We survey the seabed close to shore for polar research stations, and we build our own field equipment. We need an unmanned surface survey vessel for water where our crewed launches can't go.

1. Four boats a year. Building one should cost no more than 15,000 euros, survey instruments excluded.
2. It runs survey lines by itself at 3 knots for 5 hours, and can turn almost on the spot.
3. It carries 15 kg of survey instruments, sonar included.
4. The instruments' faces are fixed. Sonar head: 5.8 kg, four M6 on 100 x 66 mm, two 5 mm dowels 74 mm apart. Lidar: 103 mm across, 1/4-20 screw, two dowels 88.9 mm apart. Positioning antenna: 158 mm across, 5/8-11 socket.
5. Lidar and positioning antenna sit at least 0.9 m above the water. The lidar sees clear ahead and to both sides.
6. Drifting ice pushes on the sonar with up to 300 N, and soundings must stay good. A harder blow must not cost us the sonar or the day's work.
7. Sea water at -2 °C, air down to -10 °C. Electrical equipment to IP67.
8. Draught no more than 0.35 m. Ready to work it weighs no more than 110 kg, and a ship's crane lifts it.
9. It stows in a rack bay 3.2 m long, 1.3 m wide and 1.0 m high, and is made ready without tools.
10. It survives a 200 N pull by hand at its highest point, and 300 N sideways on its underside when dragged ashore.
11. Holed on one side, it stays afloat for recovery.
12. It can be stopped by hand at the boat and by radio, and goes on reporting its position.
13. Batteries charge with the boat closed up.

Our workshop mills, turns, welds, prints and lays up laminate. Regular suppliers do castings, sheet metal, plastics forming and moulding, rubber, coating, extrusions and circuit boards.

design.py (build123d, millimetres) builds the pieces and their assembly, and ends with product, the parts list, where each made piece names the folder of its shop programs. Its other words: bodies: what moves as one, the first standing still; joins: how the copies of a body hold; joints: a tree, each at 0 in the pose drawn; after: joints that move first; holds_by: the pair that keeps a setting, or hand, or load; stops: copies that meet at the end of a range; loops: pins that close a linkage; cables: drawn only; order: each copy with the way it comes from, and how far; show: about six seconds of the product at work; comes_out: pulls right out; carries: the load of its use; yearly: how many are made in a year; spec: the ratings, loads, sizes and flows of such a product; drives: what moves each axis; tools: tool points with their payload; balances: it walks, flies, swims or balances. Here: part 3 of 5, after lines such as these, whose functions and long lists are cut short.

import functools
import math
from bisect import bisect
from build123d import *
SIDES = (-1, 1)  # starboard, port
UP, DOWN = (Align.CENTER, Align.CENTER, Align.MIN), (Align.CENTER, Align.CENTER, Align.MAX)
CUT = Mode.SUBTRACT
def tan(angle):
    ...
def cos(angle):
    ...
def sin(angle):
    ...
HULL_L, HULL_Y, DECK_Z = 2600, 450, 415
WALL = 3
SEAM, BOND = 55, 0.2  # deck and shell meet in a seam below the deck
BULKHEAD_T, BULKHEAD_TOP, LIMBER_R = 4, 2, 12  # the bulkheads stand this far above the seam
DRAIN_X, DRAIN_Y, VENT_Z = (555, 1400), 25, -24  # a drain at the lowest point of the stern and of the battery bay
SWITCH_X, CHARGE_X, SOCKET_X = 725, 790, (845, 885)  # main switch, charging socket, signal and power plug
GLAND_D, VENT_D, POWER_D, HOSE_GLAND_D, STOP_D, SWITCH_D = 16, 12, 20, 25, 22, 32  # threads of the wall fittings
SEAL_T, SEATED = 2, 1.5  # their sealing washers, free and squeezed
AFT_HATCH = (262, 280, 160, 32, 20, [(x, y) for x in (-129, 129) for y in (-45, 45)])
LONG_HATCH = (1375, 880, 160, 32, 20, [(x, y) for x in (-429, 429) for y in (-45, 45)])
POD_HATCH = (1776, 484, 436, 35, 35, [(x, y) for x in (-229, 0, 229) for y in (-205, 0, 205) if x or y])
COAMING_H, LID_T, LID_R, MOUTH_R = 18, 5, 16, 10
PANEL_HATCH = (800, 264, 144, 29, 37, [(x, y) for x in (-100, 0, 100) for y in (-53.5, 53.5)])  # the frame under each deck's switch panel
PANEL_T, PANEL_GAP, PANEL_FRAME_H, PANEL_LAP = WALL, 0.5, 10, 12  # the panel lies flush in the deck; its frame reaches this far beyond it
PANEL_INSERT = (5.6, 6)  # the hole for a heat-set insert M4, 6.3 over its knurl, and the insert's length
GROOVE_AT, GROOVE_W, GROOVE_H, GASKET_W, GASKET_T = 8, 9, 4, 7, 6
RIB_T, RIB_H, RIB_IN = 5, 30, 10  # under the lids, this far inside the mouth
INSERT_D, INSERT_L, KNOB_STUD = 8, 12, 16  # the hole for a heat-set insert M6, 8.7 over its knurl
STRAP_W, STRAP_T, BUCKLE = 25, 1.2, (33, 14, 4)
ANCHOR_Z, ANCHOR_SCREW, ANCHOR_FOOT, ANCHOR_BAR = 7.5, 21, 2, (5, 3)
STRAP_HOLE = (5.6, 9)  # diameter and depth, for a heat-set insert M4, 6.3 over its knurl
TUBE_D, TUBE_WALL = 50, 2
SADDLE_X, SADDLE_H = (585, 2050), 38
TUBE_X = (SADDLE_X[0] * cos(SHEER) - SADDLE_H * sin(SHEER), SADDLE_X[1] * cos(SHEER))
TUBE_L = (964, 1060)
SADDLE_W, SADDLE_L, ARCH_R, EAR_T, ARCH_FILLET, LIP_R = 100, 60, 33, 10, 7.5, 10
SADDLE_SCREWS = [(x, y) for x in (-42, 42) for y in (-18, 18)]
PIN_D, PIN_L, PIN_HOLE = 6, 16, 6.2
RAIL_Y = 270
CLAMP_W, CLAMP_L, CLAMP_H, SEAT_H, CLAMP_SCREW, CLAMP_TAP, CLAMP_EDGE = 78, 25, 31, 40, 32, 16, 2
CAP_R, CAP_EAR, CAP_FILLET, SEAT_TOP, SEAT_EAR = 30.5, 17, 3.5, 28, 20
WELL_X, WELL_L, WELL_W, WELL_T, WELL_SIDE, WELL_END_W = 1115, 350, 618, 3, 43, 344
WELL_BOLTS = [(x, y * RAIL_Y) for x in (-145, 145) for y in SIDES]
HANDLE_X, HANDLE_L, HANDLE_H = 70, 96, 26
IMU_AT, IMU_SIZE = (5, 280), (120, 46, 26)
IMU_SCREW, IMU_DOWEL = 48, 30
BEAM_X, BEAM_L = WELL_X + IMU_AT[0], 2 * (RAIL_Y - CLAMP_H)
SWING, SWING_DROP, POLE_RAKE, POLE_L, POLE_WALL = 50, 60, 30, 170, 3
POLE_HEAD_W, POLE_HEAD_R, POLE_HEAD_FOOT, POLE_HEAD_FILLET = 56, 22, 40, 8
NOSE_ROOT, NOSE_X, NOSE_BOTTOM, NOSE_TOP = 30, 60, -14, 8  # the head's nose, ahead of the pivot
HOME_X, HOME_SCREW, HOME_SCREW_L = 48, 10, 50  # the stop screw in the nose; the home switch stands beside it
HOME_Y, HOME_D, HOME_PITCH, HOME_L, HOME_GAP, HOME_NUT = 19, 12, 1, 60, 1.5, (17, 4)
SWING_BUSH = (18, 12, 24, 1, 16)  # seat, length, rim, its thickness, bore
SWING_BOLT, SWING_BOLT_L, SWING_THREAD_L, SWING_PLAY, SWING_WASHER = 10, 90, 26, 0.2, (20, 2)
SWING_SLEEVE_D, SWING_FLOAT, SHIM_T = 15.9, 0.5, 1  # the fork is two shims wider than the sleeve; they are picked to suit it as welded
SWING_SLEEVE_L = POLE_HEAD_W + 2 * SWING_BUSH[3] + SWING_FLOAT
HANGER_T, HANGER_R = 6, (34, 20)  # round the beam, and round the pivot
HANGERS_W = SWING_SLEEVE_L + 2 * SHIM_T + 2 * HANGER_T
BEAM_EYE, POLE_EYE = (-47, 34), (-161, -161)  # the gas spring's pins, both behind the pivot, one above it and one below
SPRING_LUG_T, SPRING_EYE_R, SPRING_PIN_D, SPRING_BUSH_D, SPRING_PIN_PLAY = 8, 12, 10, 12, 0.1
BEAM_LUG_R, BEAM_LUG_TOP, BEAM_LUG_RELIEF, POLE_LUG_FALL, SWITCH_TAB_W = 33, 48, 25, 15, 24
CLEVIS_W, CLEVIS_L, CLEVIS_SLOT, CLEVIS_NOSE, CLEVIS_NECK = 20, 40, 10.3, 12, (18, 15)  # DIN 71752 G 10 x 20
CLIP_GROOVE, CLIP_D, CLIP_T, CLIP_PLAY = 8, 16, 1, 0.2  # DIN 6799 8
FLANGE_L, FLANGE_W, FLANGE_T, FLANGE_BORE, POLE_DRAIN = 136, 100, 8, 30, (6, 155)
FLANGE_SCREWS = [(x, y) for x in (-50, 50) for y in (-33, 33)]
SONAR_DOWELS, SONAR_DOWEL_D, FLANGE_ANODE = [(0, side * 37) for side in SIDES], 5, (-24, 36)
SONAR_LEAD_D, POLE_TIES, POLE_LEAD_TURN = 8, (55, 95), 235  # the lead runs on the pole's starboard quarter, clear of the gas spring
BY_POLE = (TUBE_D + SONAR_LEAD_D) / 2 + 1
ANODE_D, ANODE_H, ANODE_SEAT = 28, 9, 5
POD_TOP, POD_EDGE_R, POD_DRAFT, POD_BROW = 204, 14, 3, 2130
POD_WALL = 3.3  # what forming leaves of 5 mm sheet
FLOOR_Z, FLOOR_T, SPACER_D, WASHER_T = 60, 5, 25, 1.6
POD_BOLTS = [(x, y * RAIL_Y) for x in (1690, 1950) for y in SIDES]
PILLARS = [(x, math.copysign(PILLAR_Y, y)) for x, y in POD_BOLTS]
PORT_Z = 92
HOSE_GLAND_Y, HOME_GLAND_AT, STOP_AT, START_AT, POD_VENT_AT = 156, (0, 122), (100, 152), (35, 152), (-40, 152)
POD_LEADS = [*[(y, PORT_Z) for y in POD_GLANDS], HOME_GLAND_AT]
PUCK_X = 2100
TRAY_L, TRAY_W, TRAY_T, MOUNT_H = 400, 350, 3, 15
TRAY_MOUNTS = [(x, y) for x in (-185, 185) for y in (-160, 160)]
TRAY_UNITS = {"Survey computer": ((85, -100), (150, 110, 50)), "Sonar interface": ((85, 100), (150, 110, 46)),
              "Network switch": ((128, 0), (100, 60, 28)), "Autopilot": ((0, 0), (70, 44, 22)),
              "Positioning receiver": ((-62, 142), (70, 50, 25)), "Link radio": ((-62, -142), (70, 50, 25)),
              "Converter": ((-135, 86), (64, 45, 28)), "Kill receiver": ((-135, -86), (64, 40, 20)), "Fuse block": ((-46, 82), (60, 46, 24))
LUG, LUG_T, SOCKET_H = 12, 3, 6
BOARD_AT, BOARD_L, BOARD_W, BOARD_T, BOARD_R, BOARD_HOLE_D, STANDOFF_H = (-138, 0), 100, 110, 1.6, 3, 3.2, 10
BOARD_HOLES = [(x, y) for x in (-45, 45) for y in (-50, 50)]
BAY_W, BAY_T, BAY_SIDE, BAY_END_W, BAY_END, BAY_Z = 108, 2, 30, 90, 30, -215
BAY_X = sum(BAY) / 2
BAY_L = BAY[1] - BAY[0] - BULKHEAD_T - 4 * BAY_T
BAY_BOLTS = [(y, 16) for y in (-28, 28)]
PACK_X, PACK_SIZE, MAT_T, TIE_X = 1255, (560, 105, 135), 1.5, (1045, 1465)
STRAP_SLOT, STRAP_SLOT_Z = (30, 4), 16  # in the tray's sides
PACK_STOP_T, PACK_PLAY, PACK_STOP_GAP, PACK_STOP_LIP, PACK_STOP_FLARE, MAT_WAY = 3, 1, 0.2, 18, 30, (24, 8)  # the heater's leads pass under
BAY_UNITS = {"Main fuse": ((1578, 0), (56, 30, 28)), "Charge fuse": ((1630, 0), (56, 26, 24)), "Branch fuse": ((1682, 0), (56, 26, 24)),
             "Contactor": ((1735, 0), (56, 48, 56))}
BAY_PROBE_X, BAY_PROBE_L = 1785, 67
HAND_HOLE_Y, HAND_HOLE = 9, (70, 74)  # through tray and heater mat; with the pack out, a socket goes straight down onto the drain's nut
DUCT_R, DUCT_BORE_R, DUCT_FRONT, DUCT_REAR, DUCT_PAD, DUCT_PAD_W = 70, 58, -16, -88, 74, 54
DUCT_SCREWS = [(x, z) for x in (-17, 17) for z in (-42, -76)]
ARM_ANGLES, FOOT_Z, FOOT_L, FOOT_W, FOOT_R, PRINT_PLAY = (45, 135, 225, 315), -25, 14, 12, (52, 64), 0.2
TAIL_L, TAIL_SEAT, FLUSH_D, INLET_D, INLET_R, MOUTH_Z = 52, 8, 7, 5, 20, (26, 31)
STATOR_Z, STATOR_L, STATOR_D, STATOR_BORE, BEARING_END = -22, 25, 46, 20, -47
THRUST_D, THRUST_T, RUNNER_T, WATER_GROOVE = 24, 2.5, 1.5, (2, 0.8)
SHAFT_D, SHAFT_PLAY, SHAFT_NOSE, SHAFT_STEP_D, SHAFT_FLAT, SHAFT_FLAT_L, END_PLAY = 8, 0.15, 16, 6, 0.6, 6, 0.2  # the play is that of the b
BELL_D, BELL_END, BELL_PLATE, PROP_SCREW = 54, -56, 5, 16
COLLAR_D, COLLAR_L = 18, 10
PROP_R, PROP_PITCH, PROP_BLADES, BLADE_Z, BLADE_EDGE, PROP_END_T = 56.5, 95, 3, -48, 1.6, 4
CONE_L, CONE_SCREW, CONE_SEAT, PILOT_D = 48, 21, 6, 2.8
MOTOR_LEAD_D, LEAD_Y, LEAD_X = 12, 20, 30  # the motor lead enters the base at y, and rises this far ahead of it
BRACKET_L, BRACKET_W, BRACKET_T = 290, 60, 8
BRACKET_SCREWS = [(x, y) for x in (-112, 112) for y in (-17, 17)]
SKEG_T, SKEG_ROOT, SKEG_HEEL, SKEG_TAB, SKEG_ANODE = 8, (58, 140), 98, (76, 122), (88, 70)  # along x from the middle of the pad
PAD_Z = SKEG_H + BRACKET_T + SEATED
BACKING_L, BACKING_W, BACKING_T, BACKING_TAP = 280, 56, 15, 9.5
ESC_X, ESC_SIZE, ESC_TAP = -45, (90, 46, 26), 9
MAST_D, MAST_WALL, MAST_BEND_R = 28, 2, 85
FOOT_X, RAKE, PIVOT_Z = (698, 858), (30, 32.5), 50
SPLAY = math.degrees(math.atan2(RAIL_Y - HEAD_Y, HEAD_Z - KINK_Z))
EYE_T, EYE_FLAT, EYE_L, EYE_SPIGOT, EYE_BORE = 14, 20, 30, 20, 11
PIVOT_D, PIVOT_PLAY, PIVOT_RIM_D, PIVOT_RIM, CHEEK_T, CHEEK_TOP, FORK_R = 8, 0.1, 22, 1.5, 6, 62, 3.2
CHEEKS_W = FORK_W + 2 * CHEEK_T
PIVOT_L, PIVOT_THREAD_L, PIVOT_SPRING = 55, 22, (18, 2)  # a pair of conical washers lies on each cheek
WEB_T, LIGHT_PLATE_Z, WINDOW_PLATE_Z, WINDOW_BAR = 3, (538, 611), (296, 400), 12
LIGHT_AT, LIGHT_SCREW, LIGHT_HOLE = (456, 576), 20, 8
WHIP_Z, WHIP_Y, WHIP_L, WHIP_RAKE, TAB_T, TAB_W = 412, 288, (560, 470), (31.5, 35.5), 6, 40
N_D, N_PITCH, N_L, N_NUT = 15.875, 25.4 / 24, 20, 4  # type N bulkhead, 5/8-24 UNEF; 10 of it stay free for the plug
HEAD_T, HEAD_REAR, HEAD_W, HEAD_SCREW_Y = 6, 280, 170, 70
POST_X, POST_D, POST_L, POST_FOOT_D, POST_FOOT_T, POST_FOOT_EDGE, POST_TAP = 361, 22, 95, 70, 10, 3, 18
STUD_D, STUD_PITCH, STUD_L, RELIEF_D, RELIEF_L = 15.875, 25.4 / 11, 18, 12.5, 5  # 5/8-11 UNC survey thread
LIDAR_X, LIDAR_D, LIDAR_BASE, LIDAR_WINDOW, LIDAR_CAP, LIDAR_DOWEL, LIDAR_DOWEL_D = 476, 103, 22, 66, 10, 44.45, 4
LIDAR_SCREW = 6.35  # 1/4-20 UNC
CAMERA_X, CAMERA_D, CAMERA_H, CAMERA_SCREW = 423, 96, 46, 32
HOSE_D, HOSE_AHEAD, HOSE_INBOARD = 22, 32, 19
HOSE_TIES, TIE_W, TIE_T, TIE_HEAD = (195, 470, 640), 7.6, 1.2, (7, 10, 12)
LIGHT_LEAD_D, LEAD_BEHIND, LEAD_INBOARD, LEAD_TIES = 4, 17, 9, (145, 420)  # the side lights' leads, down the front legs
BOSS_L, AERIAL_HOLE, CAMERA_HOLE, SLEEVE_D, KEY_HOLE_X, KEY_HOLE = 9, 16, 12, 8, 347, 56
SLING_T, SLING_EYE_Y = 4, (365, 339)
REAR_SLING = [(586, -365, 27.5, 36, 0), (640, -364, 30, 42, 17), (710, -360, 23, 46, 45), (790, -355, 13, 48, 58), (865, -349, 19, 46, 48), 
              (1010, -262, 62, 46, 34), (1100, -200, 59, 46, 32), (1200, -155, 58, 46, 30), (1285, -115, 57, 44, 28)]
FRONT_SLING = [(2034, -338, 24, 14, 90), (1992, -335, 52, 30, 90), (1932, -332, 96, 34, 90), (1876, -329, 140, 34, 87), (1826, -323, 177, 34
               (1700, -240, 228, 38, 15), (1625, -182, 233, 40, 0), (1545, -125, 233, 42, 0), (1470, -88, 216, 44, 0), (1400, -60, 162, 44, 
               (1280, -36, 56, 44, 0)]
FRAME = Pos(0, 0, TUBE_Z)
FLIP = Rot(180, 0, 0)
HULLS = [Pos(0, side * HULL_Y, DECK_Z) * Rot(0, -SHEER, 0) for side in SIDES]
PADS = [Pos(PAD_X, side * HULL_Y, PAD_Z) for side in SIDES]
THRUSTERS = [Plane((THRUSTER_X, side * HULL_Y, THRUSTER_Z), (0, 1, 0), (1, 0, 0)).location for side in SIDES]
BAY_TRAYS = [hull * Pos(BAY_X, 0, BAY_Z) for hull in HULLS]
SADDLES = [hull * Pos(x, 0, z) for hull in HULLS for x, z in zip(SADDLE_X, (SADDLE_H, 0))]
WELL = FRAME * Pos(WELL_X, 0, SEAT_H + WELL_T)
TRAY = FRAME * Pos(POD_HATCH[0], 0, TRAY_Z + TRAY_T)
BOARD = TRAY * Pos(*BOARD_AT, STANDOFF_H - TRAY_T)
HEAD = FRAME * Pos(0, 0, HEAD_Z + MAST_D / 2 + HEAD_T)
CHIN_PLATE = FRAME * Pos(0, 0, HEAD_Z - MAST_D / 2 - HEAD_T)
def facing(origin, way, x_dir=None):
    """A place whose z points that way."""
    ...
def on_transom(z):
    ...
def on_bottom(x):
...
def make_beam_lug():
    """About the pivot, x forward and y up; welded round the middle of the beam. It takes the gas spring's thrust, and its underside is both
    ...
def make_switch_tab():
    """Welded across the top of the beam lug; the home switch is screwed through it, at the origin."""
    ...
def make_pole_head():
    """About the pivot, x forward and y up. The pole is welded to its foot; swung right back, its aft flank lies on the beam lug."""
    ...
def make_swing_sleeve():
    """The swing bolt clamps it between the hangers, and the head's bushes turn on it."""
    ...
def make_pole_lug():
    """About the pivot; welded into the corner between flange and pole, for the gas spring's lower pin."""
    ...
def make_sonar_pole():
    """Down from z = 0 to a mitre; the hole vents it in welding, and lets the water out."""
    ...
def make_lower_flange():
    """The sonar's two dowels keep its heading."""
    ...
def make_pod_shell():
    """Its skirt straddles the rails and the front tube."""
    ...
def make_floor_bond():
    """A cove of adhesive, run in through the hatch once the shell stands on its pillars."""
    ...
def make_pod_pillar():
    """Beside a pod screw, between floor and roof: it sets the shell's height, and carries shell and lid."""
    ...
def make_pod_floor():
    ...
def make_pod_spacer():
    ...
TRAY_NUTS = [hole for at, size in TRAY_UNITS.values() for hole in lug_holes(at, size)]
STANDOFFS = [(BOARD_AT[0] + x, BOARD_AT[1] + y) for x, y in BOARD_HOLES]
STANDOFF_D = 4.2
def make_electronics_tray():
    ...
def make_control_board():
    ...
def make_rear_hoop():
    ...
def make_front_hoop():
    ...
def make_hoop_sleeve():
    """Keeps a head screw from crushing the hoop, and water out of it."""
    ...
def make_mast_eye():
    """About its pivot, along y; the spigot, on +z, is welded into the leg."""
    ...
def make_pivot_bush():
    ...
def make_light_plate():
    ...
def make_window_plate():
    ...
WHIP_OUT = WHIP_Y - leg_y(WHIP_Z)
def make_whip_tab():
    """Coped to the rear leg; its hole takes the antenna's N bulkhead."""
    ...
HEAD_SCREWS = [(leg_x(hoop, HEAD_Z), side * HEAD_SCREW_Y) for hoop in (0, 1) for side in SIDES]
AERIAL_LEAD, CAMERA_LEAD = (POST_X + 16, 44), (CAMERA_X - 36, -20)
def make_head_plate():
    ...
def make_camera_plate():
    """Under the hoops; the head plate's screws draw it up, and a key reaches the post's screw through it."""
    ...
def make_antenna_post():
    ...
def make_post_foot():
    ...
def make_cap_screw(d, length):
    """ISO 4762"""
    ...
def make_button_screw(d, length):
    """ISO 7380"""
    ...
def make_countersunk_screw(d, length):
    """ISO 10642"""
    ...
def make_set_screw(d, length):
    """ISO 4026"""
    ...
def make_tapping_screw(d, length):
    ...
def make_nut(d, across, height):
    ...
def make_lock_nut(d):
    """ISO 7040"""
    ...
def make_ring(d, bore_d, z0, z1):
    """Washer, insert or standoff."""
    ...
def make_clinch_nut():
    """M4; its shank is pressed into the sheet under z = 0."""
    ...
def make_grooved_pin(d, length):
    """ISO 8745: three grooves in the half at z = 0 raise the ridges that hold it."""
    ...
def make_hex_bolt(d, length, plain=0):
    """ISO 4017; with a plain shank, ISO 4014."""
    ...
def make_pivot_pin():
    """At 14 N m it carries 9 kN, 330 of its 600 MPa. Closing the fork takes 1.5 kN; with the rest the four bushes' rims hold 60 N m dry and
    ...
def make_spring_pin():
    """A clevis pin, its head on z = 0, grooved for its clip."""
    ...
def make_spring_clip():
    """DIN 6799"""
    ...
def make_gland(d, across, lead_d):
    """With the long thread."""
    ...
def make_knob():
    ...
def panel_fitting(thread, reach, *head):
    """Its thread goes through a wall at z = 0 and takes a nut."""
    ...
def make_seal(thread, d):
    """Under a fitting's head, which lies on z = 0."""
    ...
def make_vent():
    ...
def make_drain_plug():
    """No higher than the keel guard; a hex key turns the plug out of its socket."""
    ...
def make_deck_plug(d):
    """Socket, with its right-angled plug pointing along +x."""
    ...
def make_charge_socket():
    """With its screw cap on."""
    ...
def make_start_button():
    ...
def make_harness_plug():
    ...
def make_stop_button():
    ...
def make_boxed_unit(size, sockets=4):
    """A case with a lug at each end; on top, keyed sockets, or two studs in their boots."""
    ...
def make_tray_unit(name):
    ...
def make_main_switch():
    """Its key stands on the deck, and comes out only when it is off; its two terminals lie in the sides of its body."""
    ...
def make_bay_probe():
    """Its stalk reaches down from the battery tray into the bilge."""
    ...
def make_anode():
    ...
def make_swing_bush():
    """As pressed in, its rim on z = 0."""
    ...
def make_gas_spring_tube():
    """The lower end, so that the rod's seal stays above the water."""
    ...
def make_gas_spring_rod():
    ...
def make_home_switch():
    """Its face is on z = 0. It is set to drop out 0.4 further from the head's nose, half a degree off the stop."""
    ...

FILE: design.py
def make_battery():
    length, width, height = PACK_SIZE
    with BuildPart() as part:
        Box(length, width, height, align=UP)
        fillet(part.edges().filter_by(Axis.X), 5)
        with Locations([(length / 2 - 25, y, height) for y in (-30, 0, 30)]):
            Cylinder(8, SOCKET_H, align=UP)
        with Locations((0, 0, height)):
            Box(130, 22, 20, align=UP)  # handle
            Box(106, 22, 14, align=UP, mode=CUT)
    return part.part


def make_heater_mat():
    """Notched round the tray's hand hole."""
    with BuildPart() as part:
        Box(PACK_SIZE[0], PACK_SIZE[1] - 10, MAT_T, align=UP)
        with BuildSketch():
            with Locations((DRAIN_X[1] - PACK_X, HAND_HOLE_Y + HAND_HOLE[1] / 2)):
                RectangleRounded(HAND_HOLE[0], 2 * HAND_HOLE[1], 10)
        extrude(amount=MAT_T, mode=CUT)
    return part.part


def make_battery_strap():
    """Under the tray, in through its slots and over the pack, with its cam buckle on top."""
    top, side, sill = BAY_T + MAT_T + PACK_SIZE[2], BAY_W / 2 + 2 * BAY_T, STRAP_SLOT_Z - STRAP_SLOT[1] / 2
    with BuildPart() as part:
        with BuildSketch(Plane.YZ) as band:
            corners = [(side, 0), (side, sill), (PACK_SIZE[1] / 2, sill + 3), (PACK_SIZE[1] / 2, top)]
            inside = Polygon(*corners, *[(-y, z) for y, z in corners[::-1]], align=None)
            offset(amount=1.5)
            add(inside, mode=CUT)
        extrude(amount=25 / 2, both=True)
        with Locations((0, 0, top + 1)):
            Box(32, 36, 10, align=UP)
    return part.part


def make_leak_probe():
    with BuildPart() as part:
        Box(14, 24, 6, align=UP)
        Cylinder(4, 10, align=UP)
    return part.part


def make_rubber_mount():
    with BuildPart() as part:
        Cylinder(8, MOUNT_H, align=UP)
        with Locations(Pos(0, 0, MOUNT_H), FLIP):
            bore(4, 6)
    return part.part


def make_handle():
    r = 4
    with BuildPart() as part:
        with BuildLine(Plane.XZ) as path:
            FilletPolyline((-HANDLE_L / 2, 0), (-HANDLE_L / 2, HANDLE_H - r), (HANDLE_L / 2, HANDLE_H - r), (HANDLE_L / 2, 0), radius=10)
        with BuildSketch(Plane((-HANDLE_L / 2, 0, 0))):
            Circle(r)
        sweep(path=path.wire())
        with Locations([Pos(way * HANDLE_L / 2, 0, 0) * FLIP for way in SIDES]):
            bore(4, 9)
    return part.part


def make_eye_bolt():
    """DIN 580 M8"""
    with BuildPart() as part:
        add(turned((0, -13), (3.4, -13), (4, -12.4), (4, 0), (10, 0), (10, 3), (7, 6), (0, 6)))
        with Locations((0, 0, 19)):
            Torus(14, 4, rotation=(90, 0, 0))
    return part.part


SONAR_SOCKET = (-92, 0)


def make_sonar():
    """Its top on z = 0: housing, projector along the boat, and the curved receiver across it."""
    with BuildPart() as part:
        with BuildSketch():
            with Locations((10, 0)):
                SlotOverall(310, 116)
        extrude(amount=-62)
        fillet(part.edges().filter_by(Plane.XY), 14)
        with Locations((50, 0, -72)):
            Cylinder(30, 190, rotation=(0, 90, 0))
        with BuildSketch(Plane.YZ.offset(-115)) as receiver:
            with Locations((0, 20)):
                Circle(135)
            with Locations((0, -40)):
                Rectangle(300, 100, align=(Align.CENTER, Align.MAX), mode=Mode.INTERSECT)
            fillet([v for v in receiver.vertices() if abs(v.X) > 100], 12)
        extrude(amount=66)
        with Locations(SONAR_SOCKET):
            Cylinder(9, 16, align=UP)
        with Locations(SONAR_DOWELS):
            Cylinder(SONAR_DOWEL_D / 2 - 0.01, FLANGE_T - 1, align=UP)
        with Locations(FLANGE_SCREWS):
            bore(6, 14)
    return part.part


IMU_SOCKET = facing((IMU_SIZE[0] / 2, 0, IMU_SIZE[2] / 2), (1, 0, 0))


def make_inertial_unit():
    """Stands on z = 0, on two screws and its own two dowels."""
    with BuildPart() as part:
        Box(*IMU_SIZE, align=UP)
        fillet(part.edges().filter_by(Axis.Z), 8)
        fillet(part.faces().sort_by(Axis.Z)[-1].edges(), 4)
        with Locations([(way * IMU_DOWEL, 0) for way in SIDES]):
            Cylinder(2, WELL_T - 0.5, align=DOWN)
        with Locations(IMU_SOCKET):
            Cylinder(6, SOCKET_H, align=UP)
        with Locations([Pos(way * IMU_SCREW, 0) * FLIP for way in SIDES]):
            bore(4, 9)
    return part.part


def make_heading_antenna():
    with BuildPart() as part:
        add(panel_fitting(GLAND_D, 12, (35, 0), (35, 22), (0, 22)))
        with BuildSketch(Plane.XZ):
            with Locations((0, 22)):
                Ellipse(35, 11)
                Rectangle(36, 12, align=Align.MIN, mode=Mode.INTERSECT)
        revolve(axis=Axis.Z)
    return part.part


def make_positioning_antenna():
    with BuildPart() as part:
        with BuildSketch(Plane.XZ):
            with BuildLine():
                Polyline((0, 62), (0, 0), (22, 0), (40, 12), (46, 21), (74, 27), (79, 32), (79, 37))
                Spline((79, 37), (48, 55), (0, 62), tangents=((-0.6, 0.8), (-1, 0)))
            make_face()
        revolve(axis=Axis.Z)
        with Locations((AERIAL_LEAD[0] - POST_X, AERIAL_LEAD[1], 26)):
            Cylinder(6, 26, align=DOWN)  # TNC socket
        with Locations(FLIP):
            bore(STUD_D, STUD_L + 3)
    return part.part


SPINDLE_R, ROTOR_Z = 8, (LIDAR_BASE + 4, LIDAR_BASE + LIDAR_WINDOW - 6)


def make_lidar_base():
    r = LIDAR_D / 2
    with BuildPart() as part:
        add(turned((0, 0), (r - 1, 0), (r, 1), (r, LIDAR_BASE), (16, LIDAR_BASE), (16, ROTOR_Z[0] - 0.05), (SPINDLE_R, ROTOR_Z[0] - 0.05),
                   (SPINDLE_R, ROTOR_Z[1] + 0.05), (12, ROTOR_Z[1] + 0.05), (12, ROTOR_Z[1] + 3), (0, ROTOR_Z[1] + 3)))
        with Locations(Rot(0, 0, 220) * facing((r - 4, 0, 11), (1, 0, 0))):
            Cylinder(6, 14, align=UP)  # socket
        with Locations(FLIP):
            bore(LIDAR_SCREW, 9)
            with Locations([(0, side * LIDAR_DOWEL) for side in SIDES]):
                bore(4.1, 6)
    return part.part


def make_lidar_window():
    return make_ring(LIDAR_D - 2, LIDAR_D - 6, LIDAR_BASE, LIDAR_BASE + LIDAR_WINDOW)


def make_lidar_cap():
    with BuildPart() as part:
        with Locations((0, 0, LIDAR_BASE + LIDAR_WINDOW)):
            Cylinder(LIDAR_D / 2, LIDAR_CAP, align=UP)
        fillet(part.faces().sort_by(Axis.Z)[-1].edges(), 3)
    return part.part


def make_lidar_rotor():
    """The lens frame, with its sending and its receiving lens."""
    with BuildPart() as part:
        with Locations((0, 0, ROTOR_Z[0])):
            Cylinder(44, 6, align=UP)
            Box(52, 62, ROTOR_Z[1] - ROTOR_Z[0], align=UP)
        with Locations([facing((26, side * 15, sum(ROTOR_Z) / 2 + 3), (1, 0, 0)) for side in SIDES]):
            Cylinder(13, 9, align=UP)
        Cylinder(SPINDLE_R + 0.03, 2 * ROTOR_Z[1], align=UP, mode=CUT)
    return part.part


def make_camera():
    r = CAMERA_D / 2
    with BuildPart() as part:
        add(turned((0, 0), (0, -CAMERA_H), (r - 14, -CAMERA_H), (r - 7, 8 - CAMERA_H), (r, -14), (r, 0)))
        with Locations((CAMERA_LEAD[0] - CAMERA_X, CAMERA_LEAD[1])):
            Cylinder(CAMERA_HOLE / 2 - 0.5, BOSS_L, align=UP)  # the lead's bush
        with Locations([(way * CAMERA_SCREW, 0) for way in SIDES]):
            bore(4, 9)
    return part.part


def make_grommet():
    r, lip = AERIAL_HOLE / 2, 2
    return turned((2.2, -lip), (r - 0.5, -lip), (r + 0.7, -0.6), (r + 0.7, 0), (r, 0), (r, HEAD_T), (r + lip, HEAD_T), (r + lip, HEAD_T + lip), (2.2, HEAD_T + lip))


def make_cable_tie(tube_d, cable_d, apart):
    """Round a tube on the origin and a cable that lies on +x; its head is on the far side."""
    with BuildPart() as part:
        with Locations((-tube_d / 2, 0)):
            Box(*TIE_HEAD, align=(Align.MAX, Align.CENTER, Align.CENTER))
        chamfer(part.faces().sort_by(Axis.X)[0].edges(), 1)
        for grow, mode in ((TIE_T, Mode.ADD), (0, CUT)):
            big, small, lean = tube_d / 2 + grow, cable_d / 2 + grow, (tube_d - cable_d) / 2 / apart
            with BuildSketch():
                Circle(big)
                with Locations((apart, 0)):
                    Circle(small)
                touch = [(x + r * lean, r * math.sqrt(1 - lean ** 2)) for x, r in ((apart, small), (0, big))]
                Polygon(*touch, *[(x, -y) for x, y in touch[::-1]], align=None)
            extrude(amount=TIE_W / 2, both=True, mode=mode)
    return part.part


def make_camera_dome():
    with BuildPart() as part:
        with BuildSketch(Plane.XZ):
            with Locations((0, -CAMERA_H)):
                Ellipse(27, 38)
                Rectangle(28, 39, align=(Align.MIN, Align.MAX), mode=Mode.INTERSECT)
        revolve(axis=Axis.Z)
    return part.part


def side_light(mode):
    """Half a teardrop on z = 0, its lens forward."""
    with BuildPart() as part:
        with BuildSketch(Plane.XZ):
            with BuildLine():
                Spline((-41, -4), (-29, -17), (10, -28), (33, -19), (41, -5), tangents=((0.4, -1), (0.2, 1)))
                Polyline((41, -5), (41, 0), (-41, 0), (-41, -4))
            make_face()
        revolve(axis=Axis.X)
        split(bisect_by=Plane.XY)
        with BuildSketch(Plane.XY.offset(10)):
            with Locations((15, 0)):
                RectangleRounded(46, 44, 10)
        extrude(amount=30, mode=mode)
    return part.part


def make_light_housing():
    with BuildPart() as part:
        add(side_light(CUT))
        Cylinder(LIGHT_HOLE / 2 - 0.25, BOSS_L, align=DOWN)  # the lead's bush
        with Locations([Pos(way * LIGHT_SCREW, 0, 0) * FLIP for way in SIDES]):
            bore(4, 7)
    return part.part


def make_light_lens():
    return side_light(Mode.INTERSECT)


def make_whip(length):
    return panel_fitting(N_D, N_L, (14, 0), (14, 44), (10, 48), (9.5, length - 16), (10.5, length - 16), (10.5, length - 3), (7, length), (0, length))


LOCK_L, LOCK_PULL, LOCK_OUT = 38.4, 33, 60  # a pin of 30 grip; until its tip is clear of the eye; right out


def make_lock_pin():
    """Its two balls spring out behind the inner cheek until the knob's button is pressed."""
    r = (PIVOT_D - PIVOT_PLAY) / 2
    return turned((0, -LOCK_L), (r - 1, -LOCK_L), (r, 2 - LOCK_L), (r, 0), (7, 0), (6, 10), (11, 14), (11, 20), (3, 21), (3, 24), (0, 24))


def sling(path, tube_x, eye_y, eye_w, side):
    """Flat webbing, choked round a cross tube and laid over the boat."""
    rows, count = sorted(path), 30
    stations = [(x, *faired(rows, x)) for x in (rows[0][0] + (rows[-1][0] - rows[0][0]) * k / count for k in range(count + 1))]
    points = [Vector(x, -side * y, z) for x, y, z, *_ in stations]
    with BuildPart() as part:
        for k, (*_, width, lean) in enumerate(stations):
            along = (points[min(k + 1, count)] - points[max(k - 1, 0)]).normalized()
            with BuildSketch(Plane(points[k], Vector(0, side * sin(lean), cos(lean)).cross(along), along)):
                Rectangle(width, SLING_T)
        loft()
        with Locations(facing((tube_x, side * eye_y, 0), (0, 1, 0))):
            Cylinder(TUBE_D / 2 + SLING_T + 2, eye_w)
            Cylinder(TUBE_D / 2, 3 * eye_w, mode=CUT)
    return part.part

def make_rear_sling(side):
    return sling(REAR_SLING, TUBE_X[0], SLING_EYE_Y[0], 42, side)


def make_front_sling(side):
    return sling(FRONT_SLING, TUBE_X[1], SLING_EYE_Y[1], 14, side)


# ======================================================================== Places of the copies
ACROSS = facing((0, 0, 0), (0, 1, 0), (-1, 0, 0))  # a clamp on a cross tube, split level
OPPOSITE = Rot(0, 0, 180)
SIDEWAYS = facing((0, 0, 0), (0, -1, 0), (1, 0, 0))  # a profile seen from starboard
CROSS_TUBES = [Pos(0, HULL_Y, 0) * place * ACROSS for place in SADDLES[:2]]
AFT_HATCHES, LONG_HATCHES = ([hull * Pos(hatch[0], 0, 0) for hull in HULLS] for hatch in (AFT_HATCH, LONG_HATCH))
PANELS = [hull * Pos(PANEL_HATCH[0], 0, -PANEL_T) for hull in HULLS]
PANEL_SCREWS = [panel * Pos(x, y, 0) for panel in PANELS for x, y in PANEL_HATCH[5]]
POD_HATCH_AT = FRAME * Pos(POD_HATCH[0], 0, POD_TOP)
KNOBS = [place * Pos(x, y, COAMING_H) for places, hatch in ((AFT_HATCHES, AFT_HATCH), (LONG_HATCHES, LONG_HATCH), ([POD_HATCH_AT], POD_HATCH))
         for place in places for x, y in hatch[5]]
STRAP_SCREWS = [place * hole for place in LONG_HATCHES for hole in STRAP_HOLES]
ANCHORS = [place * seat for place in LONG_HATCHES for seat in ANCHOR_SEATS]
BUCKLES = [place * facing((0, side * (STRAP_SPAN / 2 + STRAP_T), EYE_TOP + BUCKLE[1] / 2), (0, side, 0), (1, 0, 0)) for place, side in zip(LONG_HATCHES, SIDES)]
BAY_BOLT_PLACES = [tray * facing((way * (BAY_L / 2 + BAY_T), y, z), (way, 0, 0)) for tray in BAY_TRAYS for way in SIDES for y, z in BAY_BOLTS]
BAY_PLACES = {name: [tray * Pos(at[0] - BAY_X, 0, BAY_T) * Rot(0, 0, 90) for tray in BAY_TRAYS] for name, (at, _) in BAY_UNITS.items()}
PACKS = [tray * Pos(PACK_X - BAY_X, 0, BAY_T + MAT_T) for tray in BAY_TRAYS]
PACK_STOPS = [pack * facing((way * (PACK_SIZE[0] / 2 + PACK_PLAY), 0, -MAT_T), (way, 0, 0), (0, way, 0)) for pack in PACKS for way in SIDES]
BACKINGS = [pad * Pos(0, 0, WALL + BACKING_T) for pad in PADS]
PROBES = [top * Pos(92, 0, 0) for top in BACKINGS] + [FRAME * Pos(1530, 0, FLOOR_Z + FLOOR_T)]
BAY_PROBES = [tray * Pos(BAY_PROBE_X - BAY_X, 0, BAY_T) for tray in BAY_TRAYS]
BRACKETS = [pad * Pos(0, 0, -SEATED - BRACKET_T) for pad in PADS]
SKEGS = [pad * Pos(0, 0, -PAD_Z) * SIDEWAYS * Pos(0, 0, -SKEG_T / 2) for pad in PADS]
ON_SEAL = Pos(0, 0, SEATED)
IN_HULL, IN_POD = (Pos(0, 0, -SEATED - wall) * FLIP for wall in (WALL, POD_WALL))
DECK_PLUGS, POWER_PLUGS, CHARGE_SOCKETS, SWITCHES = ([hull * Pos(x, 0, 0) * Rot(0, 0, -side * turn) * ON_SEAL for hull, side in zip(HULLS, SIDES)]
                                                     for x, turn in zip((*SOCKET_X, CHARGE_X, SWITCH_X), (60, 60, 0, 0)))
DRAINS = [hull * on_bottom(x) * ON_SEAL for hull in HULLS for x in DRAIN_X]
VENTS = [hull * on_transom(VENT_Z) * ON_SEAL for hull in HULLS] + [FRAME * on_pod_rear(*POD_VENT_AT) * ON_SEAL]
MOTOR_GLANDS = [pad * Pos(GLAND_X, 0, 0) * FLIP * ON_SEAL for pad in PADS]
POD_GLAND_PLACES = [FRAME * on_pod_rear(y, z) * ON_SEAL for y, z in POD_LEADS]
HARNESS_PLUGS = [FRAME * on_pod_rear(side * HOSE_GLAND_Y, PORT_Z) * ON_SEAL for side in SIDES]
STOP, START = (FRAME * on_pod_rear(*place) * ON_SEAL for place in (STOP_AT, START_AT))
PUCK = FRAME * Pos(PUCK_X, 0, POD_TOP) * ON_SEAL
ARM_SCREWS = [thruster * radial(angle, DUCT_R - 3, FOOT_Z) for thruster in THRUSTERS for angle in ARM_ANGLES]


def on_rail(x, y):
    return FRAME * facing((x, y, 0), (1, 0, 0), (0, 1, 0))


RAIL_ENDS = [FRAME * facing((x, side * RAIL_Y, 0), (0, 1, 0), (0, 0, way)) for x, way in zip(TUBE_X, (1, -1)) for side in SIDES]
FEET = [on_rail(x, side * RAIL_Y) for x in FOOT_X for side in SIDES]
SEATS = [on_rail(WELL_X + x, y) for x, y in WELL_BOLTS] + [on_rail(x, y) for x, y in POD_BOLTS]
BEAM_ENDS = [FRAME * facing((BEAM_X, side * RAIL_Y, 0), (1, 0, 0), (0, 0, side)) for side in SIDES]
CAPS = [place * OPPOSITE for place in RAIL_ENDS + FEET + SEATS + BEAM_ENDS]
BEAM = FRAME * Pos(BEAM_X, 0, 0) * SIDEWAYS
SWING_AXIS = BEAM * Pos(0, -SWING_DROP, 0)
SWING_SIDES = [SWING_AXIS, SWING_AXIS * FLIP]
SWING_HEAD, SWING_NUT = (side * Pos(0, 0, HANGERS_W / 2 + SWING_WASHER[1]) for side in SWING_SIDES)
IN_MIDDLE = Pos(0, 0, -SPRING_LUG_T / 2)
GAS_FITTED, GAS_SLANT = math.dist(BEAM_EYE, POLE_EYE), math.degrees(math.atan2(BEAM_EYE[1] - POLE_EYE[1], BEAM_EYE[0] - POLE_EYE[0]))
GAS_ENDS = [SWING_AXIS * Pos(*POLE_EYE) * Rot(0, 0, GAS_SLANT), SWING_AXIS * Pos(*BEAM_EYE) * Rot(0, 0, GAS_SLANT + 180)]
HOME = FRAME * Pos(BEAM_X + HOME_X, HOME_Y, -SWING_DROP)
POLE = FRAME * Pos(BEAM_X, 0, -SWING_DROP) * Rot(0, POLE_RAKE, 0) * Pos(0, 0, -POLE_HEAD_FOOT)
SONAR = POLE * Pos(0, 0, -POLE_L) * Rot(0, -POLE_RAKE, 0) * Pos(0, 0, -FLANGE_T)
ANODES = [skeg * Pos(*SKEG_ANODE, SKEG_T) for skeg in SKEGS] + [SONAR * Pos(*FLANGE_ANODE, FLANGE_T)]
IMU = WELL * Pos(*IMU_AT, 0)
UNDER_MOUNTS = [TRAY * Pos(x, y, -TRAY_T - MOUNT_H - FLOOR_T) * FLIP for x, y in TRAY_MOUNTS]
UNITS = {name: TRAY * Pos(*at, 0) for name, (at, _) in TRAY_UNITS.items()}
EYES = [FRAME * Pos(FOOT_X[hoop], side * RAIL_Y, PIVOT_Z) * Rot(0, -RAKE[hoop], 0) for hoop in (0, 1) for side in SIDES]
PIVOTS = [FRAME * facing((FOOT_X[0], side * (RAIL_Y + CHEEKS_W / 2), PIVOT_Z), (0, side, 0), (0, 0, -1)) for side in SIDES]
ON_CHEEKS = [Location(), Pos(0, 0, -CHEEKS_W) * FLIP]
ON_WASHERS = [cheek * Pos(0, 0, 2 * PIVOT_SPRING[1]) for cheek in ON_CHEEKS]
LOCKS = [FRAME * facing((FOOT_X[1], side * (RAIL_Y + CHEEKS_W / 2), PIVOT_Z), (0, side, 0)) for side in SIDES]
WEBS = [FRAME * on_mast_side(side) * Pos(0, 0, -WEB_T / 2) for side in SIDES]
LIGHTS = [FRAME * on_mast_side(side, *LIGHT_AT) * Rot(90 + side * 90, 0, 0) * Pos(0, 0, WEB_T / 2) for side in SIDES]
TABS = [FRAME * on_whip_tab(side, rake) * Pos(0, 0, -TAB_T / 2) for side, rake in zip(SIDES, WHIP_RAKE)]
WHIPS = [tab * Pos(WHIP_OUT, 0, TAB_T) for tab in TABS]
LIDAR, POST, CAMERA = HEAD * Pos(LIDAR_X, 0, 0), HEAD * Pos(POST_X, 0, POST_FOOT_T), CHIN_PLATE * Pos(CAMERA_X, 0, 0)
UNDER_HEAD = HEAD * Pos(0, 0, -HEAD_T)


def beside_leg(hoop, side, ahead, inboard):
    """The way up a leg, and the offset, square to it, of a cable that is tied to it."""
    way, beside = Vector(-tan(RAKE[hoop]), -side * tan(SPLAY), 1).normalized(), Vector(ahead, -side * inboard, 0)
    return way, beside - way * beside.dot(way)


def leg_ties(hoop, heights, ahead, inboard):
    return [FRAME * facing((leg_x(hoop, z), side * leg_y(z), z), *beside_leg(hoop, side, ahead, inboard)) for side in SIDES for z in heights]


BY_HOSE, BY_LEAD = beside_leg(0, 1, HOSE_AHEAD, HOSE_INBOARD)[1].length, beside_leg(1, 1, -LEAD_BEHIND, LEAD_INBOARD)[1].length


def copies(piece, places):
    return [place * piece for place in places]


def across_hull(x):
    return [hull * facing((x - BULKHEAD_T / 2, 0, -SEAM), (1, 0, 0), (0, -1, 0)) for hull in HULLS]


def moved(places, *moves):
    return [place * move for place in places for move in moves]


def lifted(points, z, turn=Location()):
    return [Pos(x, y, z) * turn for x, y in points]


def under_lid(hatch, turns):
    """A rib along each of those sides of a hatch's mouth."""
    _, length, width, end, side, _ = hatch
    return [Rot(0, 0, turn) * Pos(0, (length / 2 - end if turn % 180 else width / 2 - side) - RIB_IN - RIB_T / 2, COAMING_H) * Rot(-90, 0, 0) for turn in turns]


if __name__ == "__main__":
    assembly = Compound(children=[
        *copies(make_hull_shell(), HULLS),  # Hull shell
        *copies(make_deck(), HULLS),  # Deck
        *copies(make_seam_strip(), HULLS),  # Seam strip
        *copies(make_rear_saddle_bulkhead(), across_hull(BULKHEAD_X[0])),  # Rear saddle bulkhead
        *copies(make_rear_bay_bulkhead(), across_hull(BULKHEAD_X[1])),  # Rear bay bulkhead
        *copies(make_front_bay_bulkhead(), across_hull(BULKHEAD_X[2])),  # Front bay bulkhead
        *copies(make_front_saddle_bulkhead(), across_hull(BULKHEAD_X[3])),  # Front saddle bulkhead
        *copies(make_stern_foam(), HULLS),  # Stern foam
        *copies(make_bow_foam(), HULLS),  # Bow foam
        *copies(make_bay_foam(-1), HULLS),  # Starboard bay foam
        *copies(make_bay_foam(1), HULLS),  # Port bay foam
        *copies(make_keel_guard(), HULLS),  # Keel guard
        *copies(make_block_bed(), moved(HULLS, *[Pos(x, 0, BULKHEAD_TOP - SEAM) for x in SADDLE_X])),  # Block bed
        *copies(make_saddle_block(), moved(HULLS, *[Pos(x, 0, 0) * ACROSS * OPPOSITE for x in SADDLE_X])),  # Saddle block
        *copies(make_backing_plate(), moved(PADS, Pos(0, 0, WALL))),  # Backing plate
        *copies(make_boxed_unit(ESC_SIZE), moved(BACKINGS, Pos(ESC_X, 0, 0))),  # Motor controller
        *copies(make_cap_screw(4, 10), moved(BACKINGS, *lifted(lug_holes((ESC_X, 0), ESC_SIZE), LUG_T))),  # Controller screw
        *copies(make_leak_probe(), PROBES),  # Leak probe
        *copies(make_bay_probe(), BAY_PROBES),  # Bay probe
        *copies(make_battery_tray(), BAY_TRAYS),  # Battery tray
        *copies(make_pack_stop(), PACK_STOPS),  # Pack stop
        *copies(make_button_screw(5, 16), moved(BAY_BOLT_PLACES, Pos(0, 0, BAY_T + BULKHEAD_T))),  # Bay screw
        *copies(make_lock_nut(5), moved(BAY_BOLT_PLACES, FLIP)),  # Bay nut
        *copies(make_clinch_nut(), moved(BAY_TRAYS, *lifted(BAY_HOLES, 0, FLIP)) + moved([TRAY], *lifted(TRAY_NUTS, -TRAY_T, FLIP))),  # Clinch nut
        *copies(make_boxed_unit(BAY_UNITS["Main fuse"][1], 2), BAY_PLACES["Main fuse"]),  # Main fuse
        *copies(make_boxed_unit(BAY_UNITS["Branch fuse"][1], 2), BAY_PLACES["Branch fuse"]),  # Branch fuse
        *copies(make_boxed_unit(BAY_UNITS["Charge fuse"][1], 2), BAY_PLACES["Charge fuse"]),  # Charge fuse
        *copies(make_boxed_unit(BAY_UNITS["Contactor"][1]), BAY_PLACES["Contactor"]),  # Contactor
        *copies(make_button_screw(4, 8), moved(BAY_TRAYS, *lifted(BAY_HOLES, BAY_T + LUG_T))),  # Switchgear screw
        *copies(make_heater_mat(), moved(PACKS, Pos(0, 0, -MAT_T))),  # Heater mat
        *copies(make_battery(), PACKS),  # Battery
        *copies(make_battery_strap(), moved(BAY_TRAYS, *[Pos(x - BAY_X, 0, 0) for x in TIE_X])),  # Battery strap
        *copies(make_drain_plug(), DRAINS),  # Drain plug
        *copies(make_panel_frame(), moved(PANELS, Pos(0, 0, -PANEL_FRAME_H))),  # Panel frame
        *copies(make_ring(PANEL_INSERT[0], 4, -PANEL_INSERT[1], 0), PANEL_SCREWS),  # Panel insert
        *copies(make_panel_gasket(), moved(PANELS, Pos(0, 0, -GROOVE_H))),  # Panel gasket
        *copies(make_switch_panel(), PANELS),  # Switch panel
        *copies(make_button_screw(4, 8), moved(PANEL_SCREWS, Pos(0, 0, PANEL_T))),  # Panel screw
        *copies(make_deck_plug(GLAND_D), DECK_PLUGS),  # Deck plug
        *copies(make_deck_plug(POWER_D), POWER_PLUGS),  # Power plug
        *copies(make_charge_socket(), CHARGE_SOCKETS),  # Charge socket
        *copies(make_gland(POWER_D, 24, MOTOR_LEAD_D), MOTOR_GLANDS),  # Motor gland
        *copies(make_seal(POWER_D, 25), POWER_PLUGS + CHARGE_SOCKETS + MOTOR_GLANDS),  # Power seal
        *copies(make_nut(POWER_D, 26, 5), moved(POWER_PLUGS + CHARGE_SOCKETS, IN_HULL)),  # Power nut
        *copies(make_main_switch(), SWITCHES),  # Main switch
        *copies(make_seal(SWITCH_D, 42), SWITCHES),  # Switch seal
        *copies(make_nut(SWITCH_D, 41, 7), moved(SWITCHES, IN_HULL)),  # Switch nut
        *copies(make_vent(), VENTS),  # Vent
        *copies(make_nut(VENT_D, 17, 5), moved(VENTS[:2], IN_HULL) + moved(VENTS[2:], IN_POD) + moved(BAY_PROBES, Pos(0, 0, -BAY_T) * FLIP)),  # Vent nut
        *copies(make_gland(GLAND_D, 19, 10), POD_GLAND_PLACES),  # Gland
        *copies(make_seal(GLAND_D, 20), DRAINS + DECK_PLUGS + POD_GLAND_PLACES + [PUCK, START]),  # Gland seal
        *copies(make_seal(VENT_D, 17), VENTS),  # Vent seal
        *copies(make_nut(GLAND_D, 22, 5), moved(DRAINS + DECK_PLUGS, IN_HULL) + moved(POD_GLAND_PLACES + [PUCK, START], IN_POD)),  # Gland nut
        *copies(make_aft_coaming(), AFT_HATCHES),  # Aft coaming
        *copies(make_long_coaming(), LONG_HATCHES),  # Long coaming
        POD_HATCH_AT * make_pod_coaming(),  # Pod coaming-1
        *copies(make_aft_gasket(), moved(AFT_HATCHES, Pos(0, 0, COAMING_H - GROOVE_H))),  # Aft gasket
        *copies(make_long_gasket(), moved(LONG_HATCHES, Pos(0, 0, COAMING_H - GROOVE_H))),  # Long gasket
        POD_HATCH_AT * Pos(0, 0, COAMING_H - GROOVE_H) * make_pod_gasket(),  # Pod gasket-1
        *copies(make_aft_lid(), moved(AFT_HATCHES, Pos(0, 0, COAMING_H))),  # Aft lid
        *copies(make_long_lid(), moved(LONG_HATCHES, Pos(0, 0, COAMING_H))),  # Long lid
        POD_HATCH_AT * Pos(0, 0, COAMING_H) * make_pod_lid(),  # Pod lid-1
        *copies(make_aft_rib(), moved(AFT_HATCHES, *under_lid(AFT_HATCH, (0, 180)))),  # Aft rib
        *copies(make_long_rib(), moved(LONG_HATCHES, *under_lid(LONG_HATCH, (0, 180)))),  # Long rib
        *copies(make_pod_rib(), moved([POD_HATCH_AT], *under_lid(POD_HATCH, (0, 90, 180, 270)))),  # Pod rib
        *copies(make_ring(INSERT_D, 6, -INSERT_L, 0), KNOBS),  # Knob insert
        *copies(make_knob(), moved(KNOBS, Pos(0, 0, LID_T))),  # Knob
        *copies(make_lid_strap(), LONG_HATCHES),  # Lid strap
        *copies(make_lid_buckle(), BUCKLES),  # Lid buckle
        *copies(make_strap_anchor(), ANCHORS),  # Strap anchor
        *copies(make_ring(STRAP_HOLE[0], 4, -8, 0), STRAP_SCREWS),  # Strap insert
        *copies(make_button_screw(4, 8), moved(STRAP_SCREWS, Pos(0, 0, ANCHOR_FOOT))),  # Strap screw
        *copies(make_duct(), THRUSTERS),  # Duct
        *copies(make_ring(INSERT_D, 6, -INSERT_L, 0), moved(THRUSTERS, *[facing((x, DUCT_PAD, z), (0, 1, 0)) for x, z in DUCT_SCREWS])),  # Duct insert
        *copies(make_motor_base(), THRUSTERS),  # Motor base
        *copies(make_lead_potting(), THRUSTERS),  # Lead potting
        *copies(make_bearing_tube(), THRUSTERS),  # Bearing tube
        *copies(make_tapping_screw(3.5, 13), ARM_SCREWS),  # Arm screw
        *copies(make_shaft_bush(), moved(THRUSTERS, Location(), Pos(0, 0, BEARING_END) * FLIP)),  # Shaft bush
        *copies(make_thrust_ring(), moved(THRUSTERS, Location(), Pos(0, 0, BEARING_END) * FLIP)),  # Thrust ring
        *copies(make_ring(THRUST_D, SHAFT_D, 0, RUNNER_T), moved(THRUSTERS, Pos(0, 0, COLLAR_Z - RUNNER_T), Pos(0, 0, BELL_HUB))),  # Thrust runner
        *copies(make_stator(), THRUSTERS),  # Stator
        *copies(make_magnet_bell(), THRUSTERS),  # Magnet bell
        *copies(make_shaft(), THRUSTERS),  # Shaft
        *copies(make_collar(), moved(THRUSTERS, Pos(0, 0, COLLAR_Z))),  # Collar
        *copies(make_set_screw(4, 5), moved(THRUSTERS, radial(0, (SHAFT_D - SHAFT_PLAY) / 2 - SHAFT_FLAT + 5, COLLAR_Z + COLLAR_L / 2))),  # Collar screw
        THRUSTERS[0] * make_right_propeller(),  # Right propeller-1
        THRUSTERS[1] * make_left_propeller(),  # Left propeller-1
        *copies(make_tail_cone(), moved(THRUSTERS, Pos(0, 0, BELL_END - PROP_END_T) * FLIP)),  # Tail cone
        *copies(make_cap_screw(3, 16), moved(THRUSTERS, *lifted(PROP_SCREWS, BELL_END - PROP_END_T - TAIL_SEAT, FLIP))),  # Propeller screw
        *copies(make_nose_cone(), THRUSTERS),  # Nose cone
        *copies(make_tapping_screw(3.5, 19), moved(THRUSTERS, *lifted(CONE_SCREWS, CONE_SEAT))),  # Cone screw
        *copies(make_thruster_bracket(), BRACKETS),  # Thruster bracket
        *copies(make_skeg(), SKEGS),  # Skeg
        *copies(make_anode(), ANODES),  # Anode
        *copies(make_button_screw(5, 12), moved(ANODES, Pos(0, 0, ANODE_SEAT))),  # Anode screw
        *copies(make_bracket_gasket(), moved(BRACKETS, *[Pos(x, 0, BRACKET_T) for x, _ in BRACKET_SCREWS[::2]])),  # Bracket gasket
        *copies(make_countersunk_screw(6, 20), moved(BRACKETS, *lifted(BRACKET_SINKS, BRACKET_T))),  # Duct screw
        *copies(make_ring(12, 6.2, 0, WASHER_T), moved(BRACKETS, *lifted(BRACKET_SCREWS, 0, FLIP))),  # Bracket washer
        *copies(make_cap_screw(6, 22), moved(BRACKETS, *lifted(BRACKET_SCREWS, -WASHER_T, FLIP))),  # Bracket screw
        CROSS_TUBES[0] * make_rear_tube(),  # Rear tube-1
        CROSS_TUBES[1] * make_front_tube(),  # Front tube-1
        *copies(make_tube_plug(), [tube * turn * Pos(0, 0, length / 2) for tube, length in zip(CROSS_TUBES, TUBE_L) for turn in (FLIP, Location())]),  # Tube plug
        *copies(make_liner(), moved(SADDLES, ACROSS)),  # Liner
        *copies(make_saddle(), moved(SADDLES[::2], ACROSS * OPPOSITE)),  # Saddle
        *copies(make_saddle_cap(), moved(SADDLES, ACROSS)),  # Saddle cap
        *copies(make_grooved_pin(PIN_D, PIN_L), moved(SADDLES, Pos(0, 0, ARCH_R) * FLIP)),  # Saddle pin
        *copies(make_cap_screw(6, 65), moved(SADDLES[::2], *lifted(SADDLE_SCREWS, EAR_T))),  # Rear saddle screw
        *copies(make_cap_screw(6, 25), moved(SADDLES[1::2], *lifted(SADDLE_SCREWS, EAR_T))),  # Front saddle screw
        *copies(make_rail(), [on_rail(sum(TUBE_X) / 2, side * RAIL_Y) for side in SIDES]),  # Rail
        *copies(make_rail_end(), RAIL_ENDS + BEAM_ENDS),  # Rail end
        *copies(make_grooved_pin(PIN_D, TUBE_D), moved(RAIL_ENDS + BEAM_ENDS, SPIGOT_PIN * FLIP)),  # Spigot pin
        *copies(make_mast_foot(), FEET),  # Mast foot
        *copies(make_clamp_seat(), SEATS),  # Clamp seat
        *copies(make_clamp_cap(), CAPS),  # Clamp cap
        *copies(make_cap_screw(6, 30), moved(CAPS, *[on_top(side * CLAMP_SCREW, CAP_EAR, 0) for side in SIDES])),  # Clamp screw
        WELL * FLIP * make_centre_deck(),  # Centre deck-1
        *copies(make_button_screw(8, 16), moved([WELL], *lifted(WELL_BOLTS[:3], 0))),  # Centre deck screw
        WELL * Pos(*WELL_BOLTS[3], 0) * make_eye_bolt(),  # Eye bolt-1
        WELL * Pos(HANDLE_X, 0, 0) * make_handle(),  # Handle-1
        *copies(make_button_screw(4, 10), moved([WELL], *lifted(HANDLE_SCREWS, -WELL_T, FLIP))),  # Handle screw
        IMU * make_inertial_unit(),  # Inertial unit-1
        *copies(make_button_screw(4, 10), moved([WELL], *lifted(IMU_SCREWS, -WELL_T, FLIP))),  # Inertial unit screw
        BEAM * make_sonar_beam(),  # Sonar beam-1
        *copies(make_beam_hanger(), moved([BEAM], Pos(0, 0, HANGERS_W / 2 - HANGER_T), Pos(0, 0, -HANGERS_W / 2))),  # Beam hanger
        SWING_AXIS * IN_MIDDLE * make_beam_lug(),  # Beam lug-1
        HOME * Pos(0, 0, BEAM_LUG_TOP) * make_switch_tab(),  # Switch tab-1

        HOME * Pos(0, 0, NOSE_TOP + HOME_GAP) * make_home_switch(),  # Home switch-1
        HOME * Pos(0, 0, BEAM_LUG_TOP + HANGER_T) * make_nut(HOME_D, *HOME_NUT),  # Home switch nut-1
        SWING_HEAD * make_hex_bolt(SWING_BOLT, SWING_BOLT_L, SWING_BOLT_L - SWING_THREAD_L),  # Swing bolt-1
        *copies(make_ring(SWING_WASHER[0], SWING_BOLT + 0.5, 0, SWING_WASHER[1]), moved(SWING_SIDES, Pos(0, 0, HANGERS_W / 2))),  # Swing washer
        SWING_NUT * make_lock_nut(SWING_BOLT),  # Swing nut-1
        SWING_AXIS * Pos(0, 0, -SWING_SLEEVE_L / 2) * make_swing_sleeve(),  # Swing sleeve-1
        *copies(make_ring(SWING_BUSH[2], SWING_BOLT + SWING_PLAY, 0, SHIM_T), moved(SWING_SIDES, Pos(0, 0, SWING_SLEEVE_L / 2))),  # Swing shim
        SWING_AXIS * make_pole_head(),  # Pole head-1
        *copies(make_swing_bush(), moved(SWING_SIDES, Pos(0, 0, POLE_HEAD_W / 2))),  # Swing bush
        SWING_AXIS * on_split(HOME_X, POLE_HEAD_R - HOME_SCREW_L, 0) * make_hex_bolt(HOME_SCREW, HOME_SCREW_L),  # Stop screw-1
        SWING_AXIS * on_split(HOME_X, NOSE_BOTTOM, 0) * make_nut(HOME_SCREW, 16, 8.4),  # Stop screw nut-1
        POLE * make_sonar_pole(),  # Sonar pole-1
        SWING_AXIS * IN_MIDDLE * make_pole_lug(),  # Pole lug-1
        *copies(make_ring(SPRING_BUSH_D, SPRING_PIN_D, 0, SPRING_LUG_T), moved(GAS_ENDS, IN_MIDDLE)),  # Lug bush
        GAS_ENDS[0] * make_gas_spring_tube(),  # Gas spring tube-1
        GAS_ENDS[1] * make_gas_spring_rod(),  # Gas spring rod-1
        *copies(make_spring_pin(), moved(GAS_ENDS, Pos(0, 0, CLEVIS_W / 2))),  # Spring pin
        *copies(make_spring_clip(), moved(GAS_ENDS, Pos(0, 0, -CLEVIS_W / 2 - CLIP_PLAY - CLIP_T))),  # Spring clip
        SONAR * make_lower_flange(),  # Lower flange-1
        SONAR * make_sonar(),  # Sonar-1
        *copies(make_cable_tie(TUBE_D, SONAR_LEAD_D, BY_POLE), moved([POLE], *[Pos(0, 0, -z) * Rot(0, 0, POLE_LEAD_TURN) for z in POLE_TIES])),  # Pole tie
        *copies(make_cap_screw(6, 20), moved([SONAR], *lifted(FLANGE_SCREWS, FLANGE_T))),  # Sonar screw
        FRAME * make_pod_shell(),  # Pod shell-1
        FRAME * Pos(0, 0, FLOOR_Z) * make_pod_floor(),  # Pod floor-1
        *copies(make_pod_pillar(), moved([FRAME], *lifted(PILLARS, FLOOR_Z + FLOOR_T))),  # Pod pillar
        FRAME * make_floor_bond(),  # Floor bond-1
        *copies(make_pod_spacer(), moved([FRAME], *lifted(POD_BOLTS, SEAT_H))),  # Pod spacer
        *copies(make_ring(16, 8.4, 0, WASHER_T), moved([FRAME], *lifted(POD_BOLTS, FLOOR_Z + FLOOR_T))),  # Pod washer
        *copies(make_cap_screw(8, 40), moved([FRAME], *lifted(POD_BOLTS, FLOOR_Z + FLOOR_T + WASHER_T))),  # Pod screw
        *copies(make_harness_plug(), HARNESS_PLUGS),  # Harness plug
        *copies(make_nut(HOSE_GLAND_D, 32, 6), moved(HARNESS_PLUGS, IN_POD)),  # Harness nut
        *copies(make_seal(HOSE_GLAND_D, 32), HARNESS_PLUGS),  # Harness seal
        STOP * make_seal(STOP_D, 29),  # Stop button seal-1
        STOP * make_stop_button(),  # Stop button-1
        STOP * IN_POD * make_nut(STOP_D, 27, 6),  # Stop button nut-1
        START * make_start_button(),  # Start button-1
        PUCK * make_heading_antenna(),  # Heading antenna-1
        *copies(make_rubber_mount(), moved([TRAY], *lifted(TRAY_MOUNTS, -TRAY_T - MOUNT_H))),  # Rubber mount
        *copies(make_ring(10, 4.3, 0, WASHER_T), UNDER_MOUNTS),  # Mount washer
        *copies(make_button_screw(4, 12), moved(UNDER_MOUNTS, Pos(0, 0, WASHER_T))),  # Mount screw
        TRAY * Pos(0, 0, -TRAY_T) * make_electronics_tray(),  # Electronics tray-1
        *copies(make_button_screw(4, 8), moved([TRAY], *lifted(TRAY_MOUNTS, 0))),  # Tray screw
        *copies(make_ring(STANDOFF_D, 3, 0, STANDOFF_H), moved([TRAY], *lifted(STANDOFFS, -TRAY_T))),  # Standoff
        BOARD * make_control_board(),  # Control board-1
        *copies(make_button_screw(3, 6), moved([BOARD], *lifted(BOARD_HOLES, BOARD_T))),  # Board screw
        UNITS["Survey computer"] * make_tray_unit("Survey computer"),  # Survey computer-1
        UNITS["Sonar interface"] * make_tray_unit("Sonar interface"),  # Sonar interface-1
        UNITS["Network switch"] * make_tray_unit("Network switch"),  # Network switch-1
        UNITS["Autopilot"] * make_tray_unit("Autopilot"),  # Autopilot-1
        UNITS["Positioning receiver"] * make_tray_unit("Positioning receiver"),  # Positioning receiver-1
        UNITS["Link radio"] * make_tray_unit("Link radio"),  # Link radio-1
        UNITS["Converter"] * make_tray_unit("Converter"),  # Converter-1
        UNITS["Kill receiver"] * make_tray_unit("Kill receiver"),  # Kill receiver-1
        UNITS["Fuse block"] * make_tray_unit("Fuse block"),  # Fuse block-1
        *copies(make_button_screw(4, 8), moved([TRAY], *lifted(TRAY_NUTS, LUG_T))),  # Unit screw
        FRAME * on_hoop(0) * make_rear_hoop(),  # Rear hoop-1
        FRAME * on_hoop(1) * make_front_hoop(),  # Front hoop-1
        *copies(make_hoop_sleeve(), moved([UNDER_HEAD], *lifted(HEAD_SCREWS, -MAST_D))),  # Hoop sleeve
        *copies(make_mast_eye(), EYES),  # Mast eye
        *copies(make_pivot_bush(), moved(EYES, *[facing((0, side * EYE_T / 2, 0), (0, side, 0)) for side in SIDES])),  # Pivot bush
        *copies(make_pivot_pin(), moved(PIVOTS, ON_WASHERS[0])),  # Pivot pin
        *copies(make_ring(PIVOT_SPRING[0], 8.4, 0, PIVOT_SPRING[1]), moved(moved(PIVOTS, *ON_CHEEKS), Location(), Pos(0, 0, PIVOT_SPRING[1]))),  # Pivot washer
        *copies(make_lock_nut(PIVOT_D), moved(PIVOTS, ON_WASHERS[1])),  # Pivot nut
        *copies(make_lock_pin(), LOCKS),  # Lock pin
        *copies(make_light_plate(), WEBS),  # Light plate
        *copies(make_window_plate(), WEBS),  # Window plate
        *copies(make_light_housing(), LIGHTS),  # Side light
        LIGHTS[0] * make_light_lens(),  # Green lens-1
        LIGHTS[1] * make_light_lens(),  # Red lens-1
        *copies(make_button_screw(4, 8), moved(LIGHTS, *lifted([(-LIGHT_SCREW, 0), (LIGHT_SCREW, 0)], -WEB_T, FLIP))),  # Light screw
        *copies(make_whip_tab(), TABS),  # Whip tab
        WHIPS[0] * make_whip(WHIP_L[0]),  # Link whip-1
        WHIPS[1] * make_whip(WHIP_L[1]),  # Control whip-1
        *copies(make_nut(N_D, 19, N_NUT), moved(WHIPS, Pos(0, 0, -TAB_T) * FLIP)),  # Whip nut
        UNDER_HEAD * make_head_plate(),  # Head plate-1
        UNDER_HEAD * Pos(*AERIAL_LEAD, 0) * make_grommet(),  # Grommet-1
        *copies(make_cable_tie(MAST_D, HOSE_D, BY_HOSE), leg_ties(0, HOSE_TIES, HOSE_AHEAD, HOSE_INBOARD)),  # Hose tie
        *copies(make_cable_tie(MAST_D, LIGHT_LEAD_D, BY_LEAD), leg_ties(1, LEAD_TIES, -LEAD_BEHIND, LEAD_INBOARD)),  # Lead tie
        CHIN_PLATE * make_camera_plate(),  # Camera plate-1
        *copies(make_cap_screw(5, 40), moved([HEAD], *lifted(HEAD_SCREWS, 0))),  # Head screw
        HEAD * Pos(POST_X, 0, 0) * make_post_foot(),  # Post foot-1
        POST * make_antenna_post(),  # Antenna post-1
        UNDER_HEAD * Pos(POST_X, 0, 0) * FLIP * make_cap_screw(8, 30),  # Post screw-1
        POST * Pos(0, 0, POST_L) * make_positioning_antenna(),  # Positioning antenna-1
        LIDAR * make_lidar_base(),  # Lidar base-1
        LIDAR * make_lidar_window(),  # Lidar window-1
        LIDAR * make_lidar_cap(),  # Lidar cap-1
        LIDAR * make_lidar_rotor(),  # Lidar rotor-1
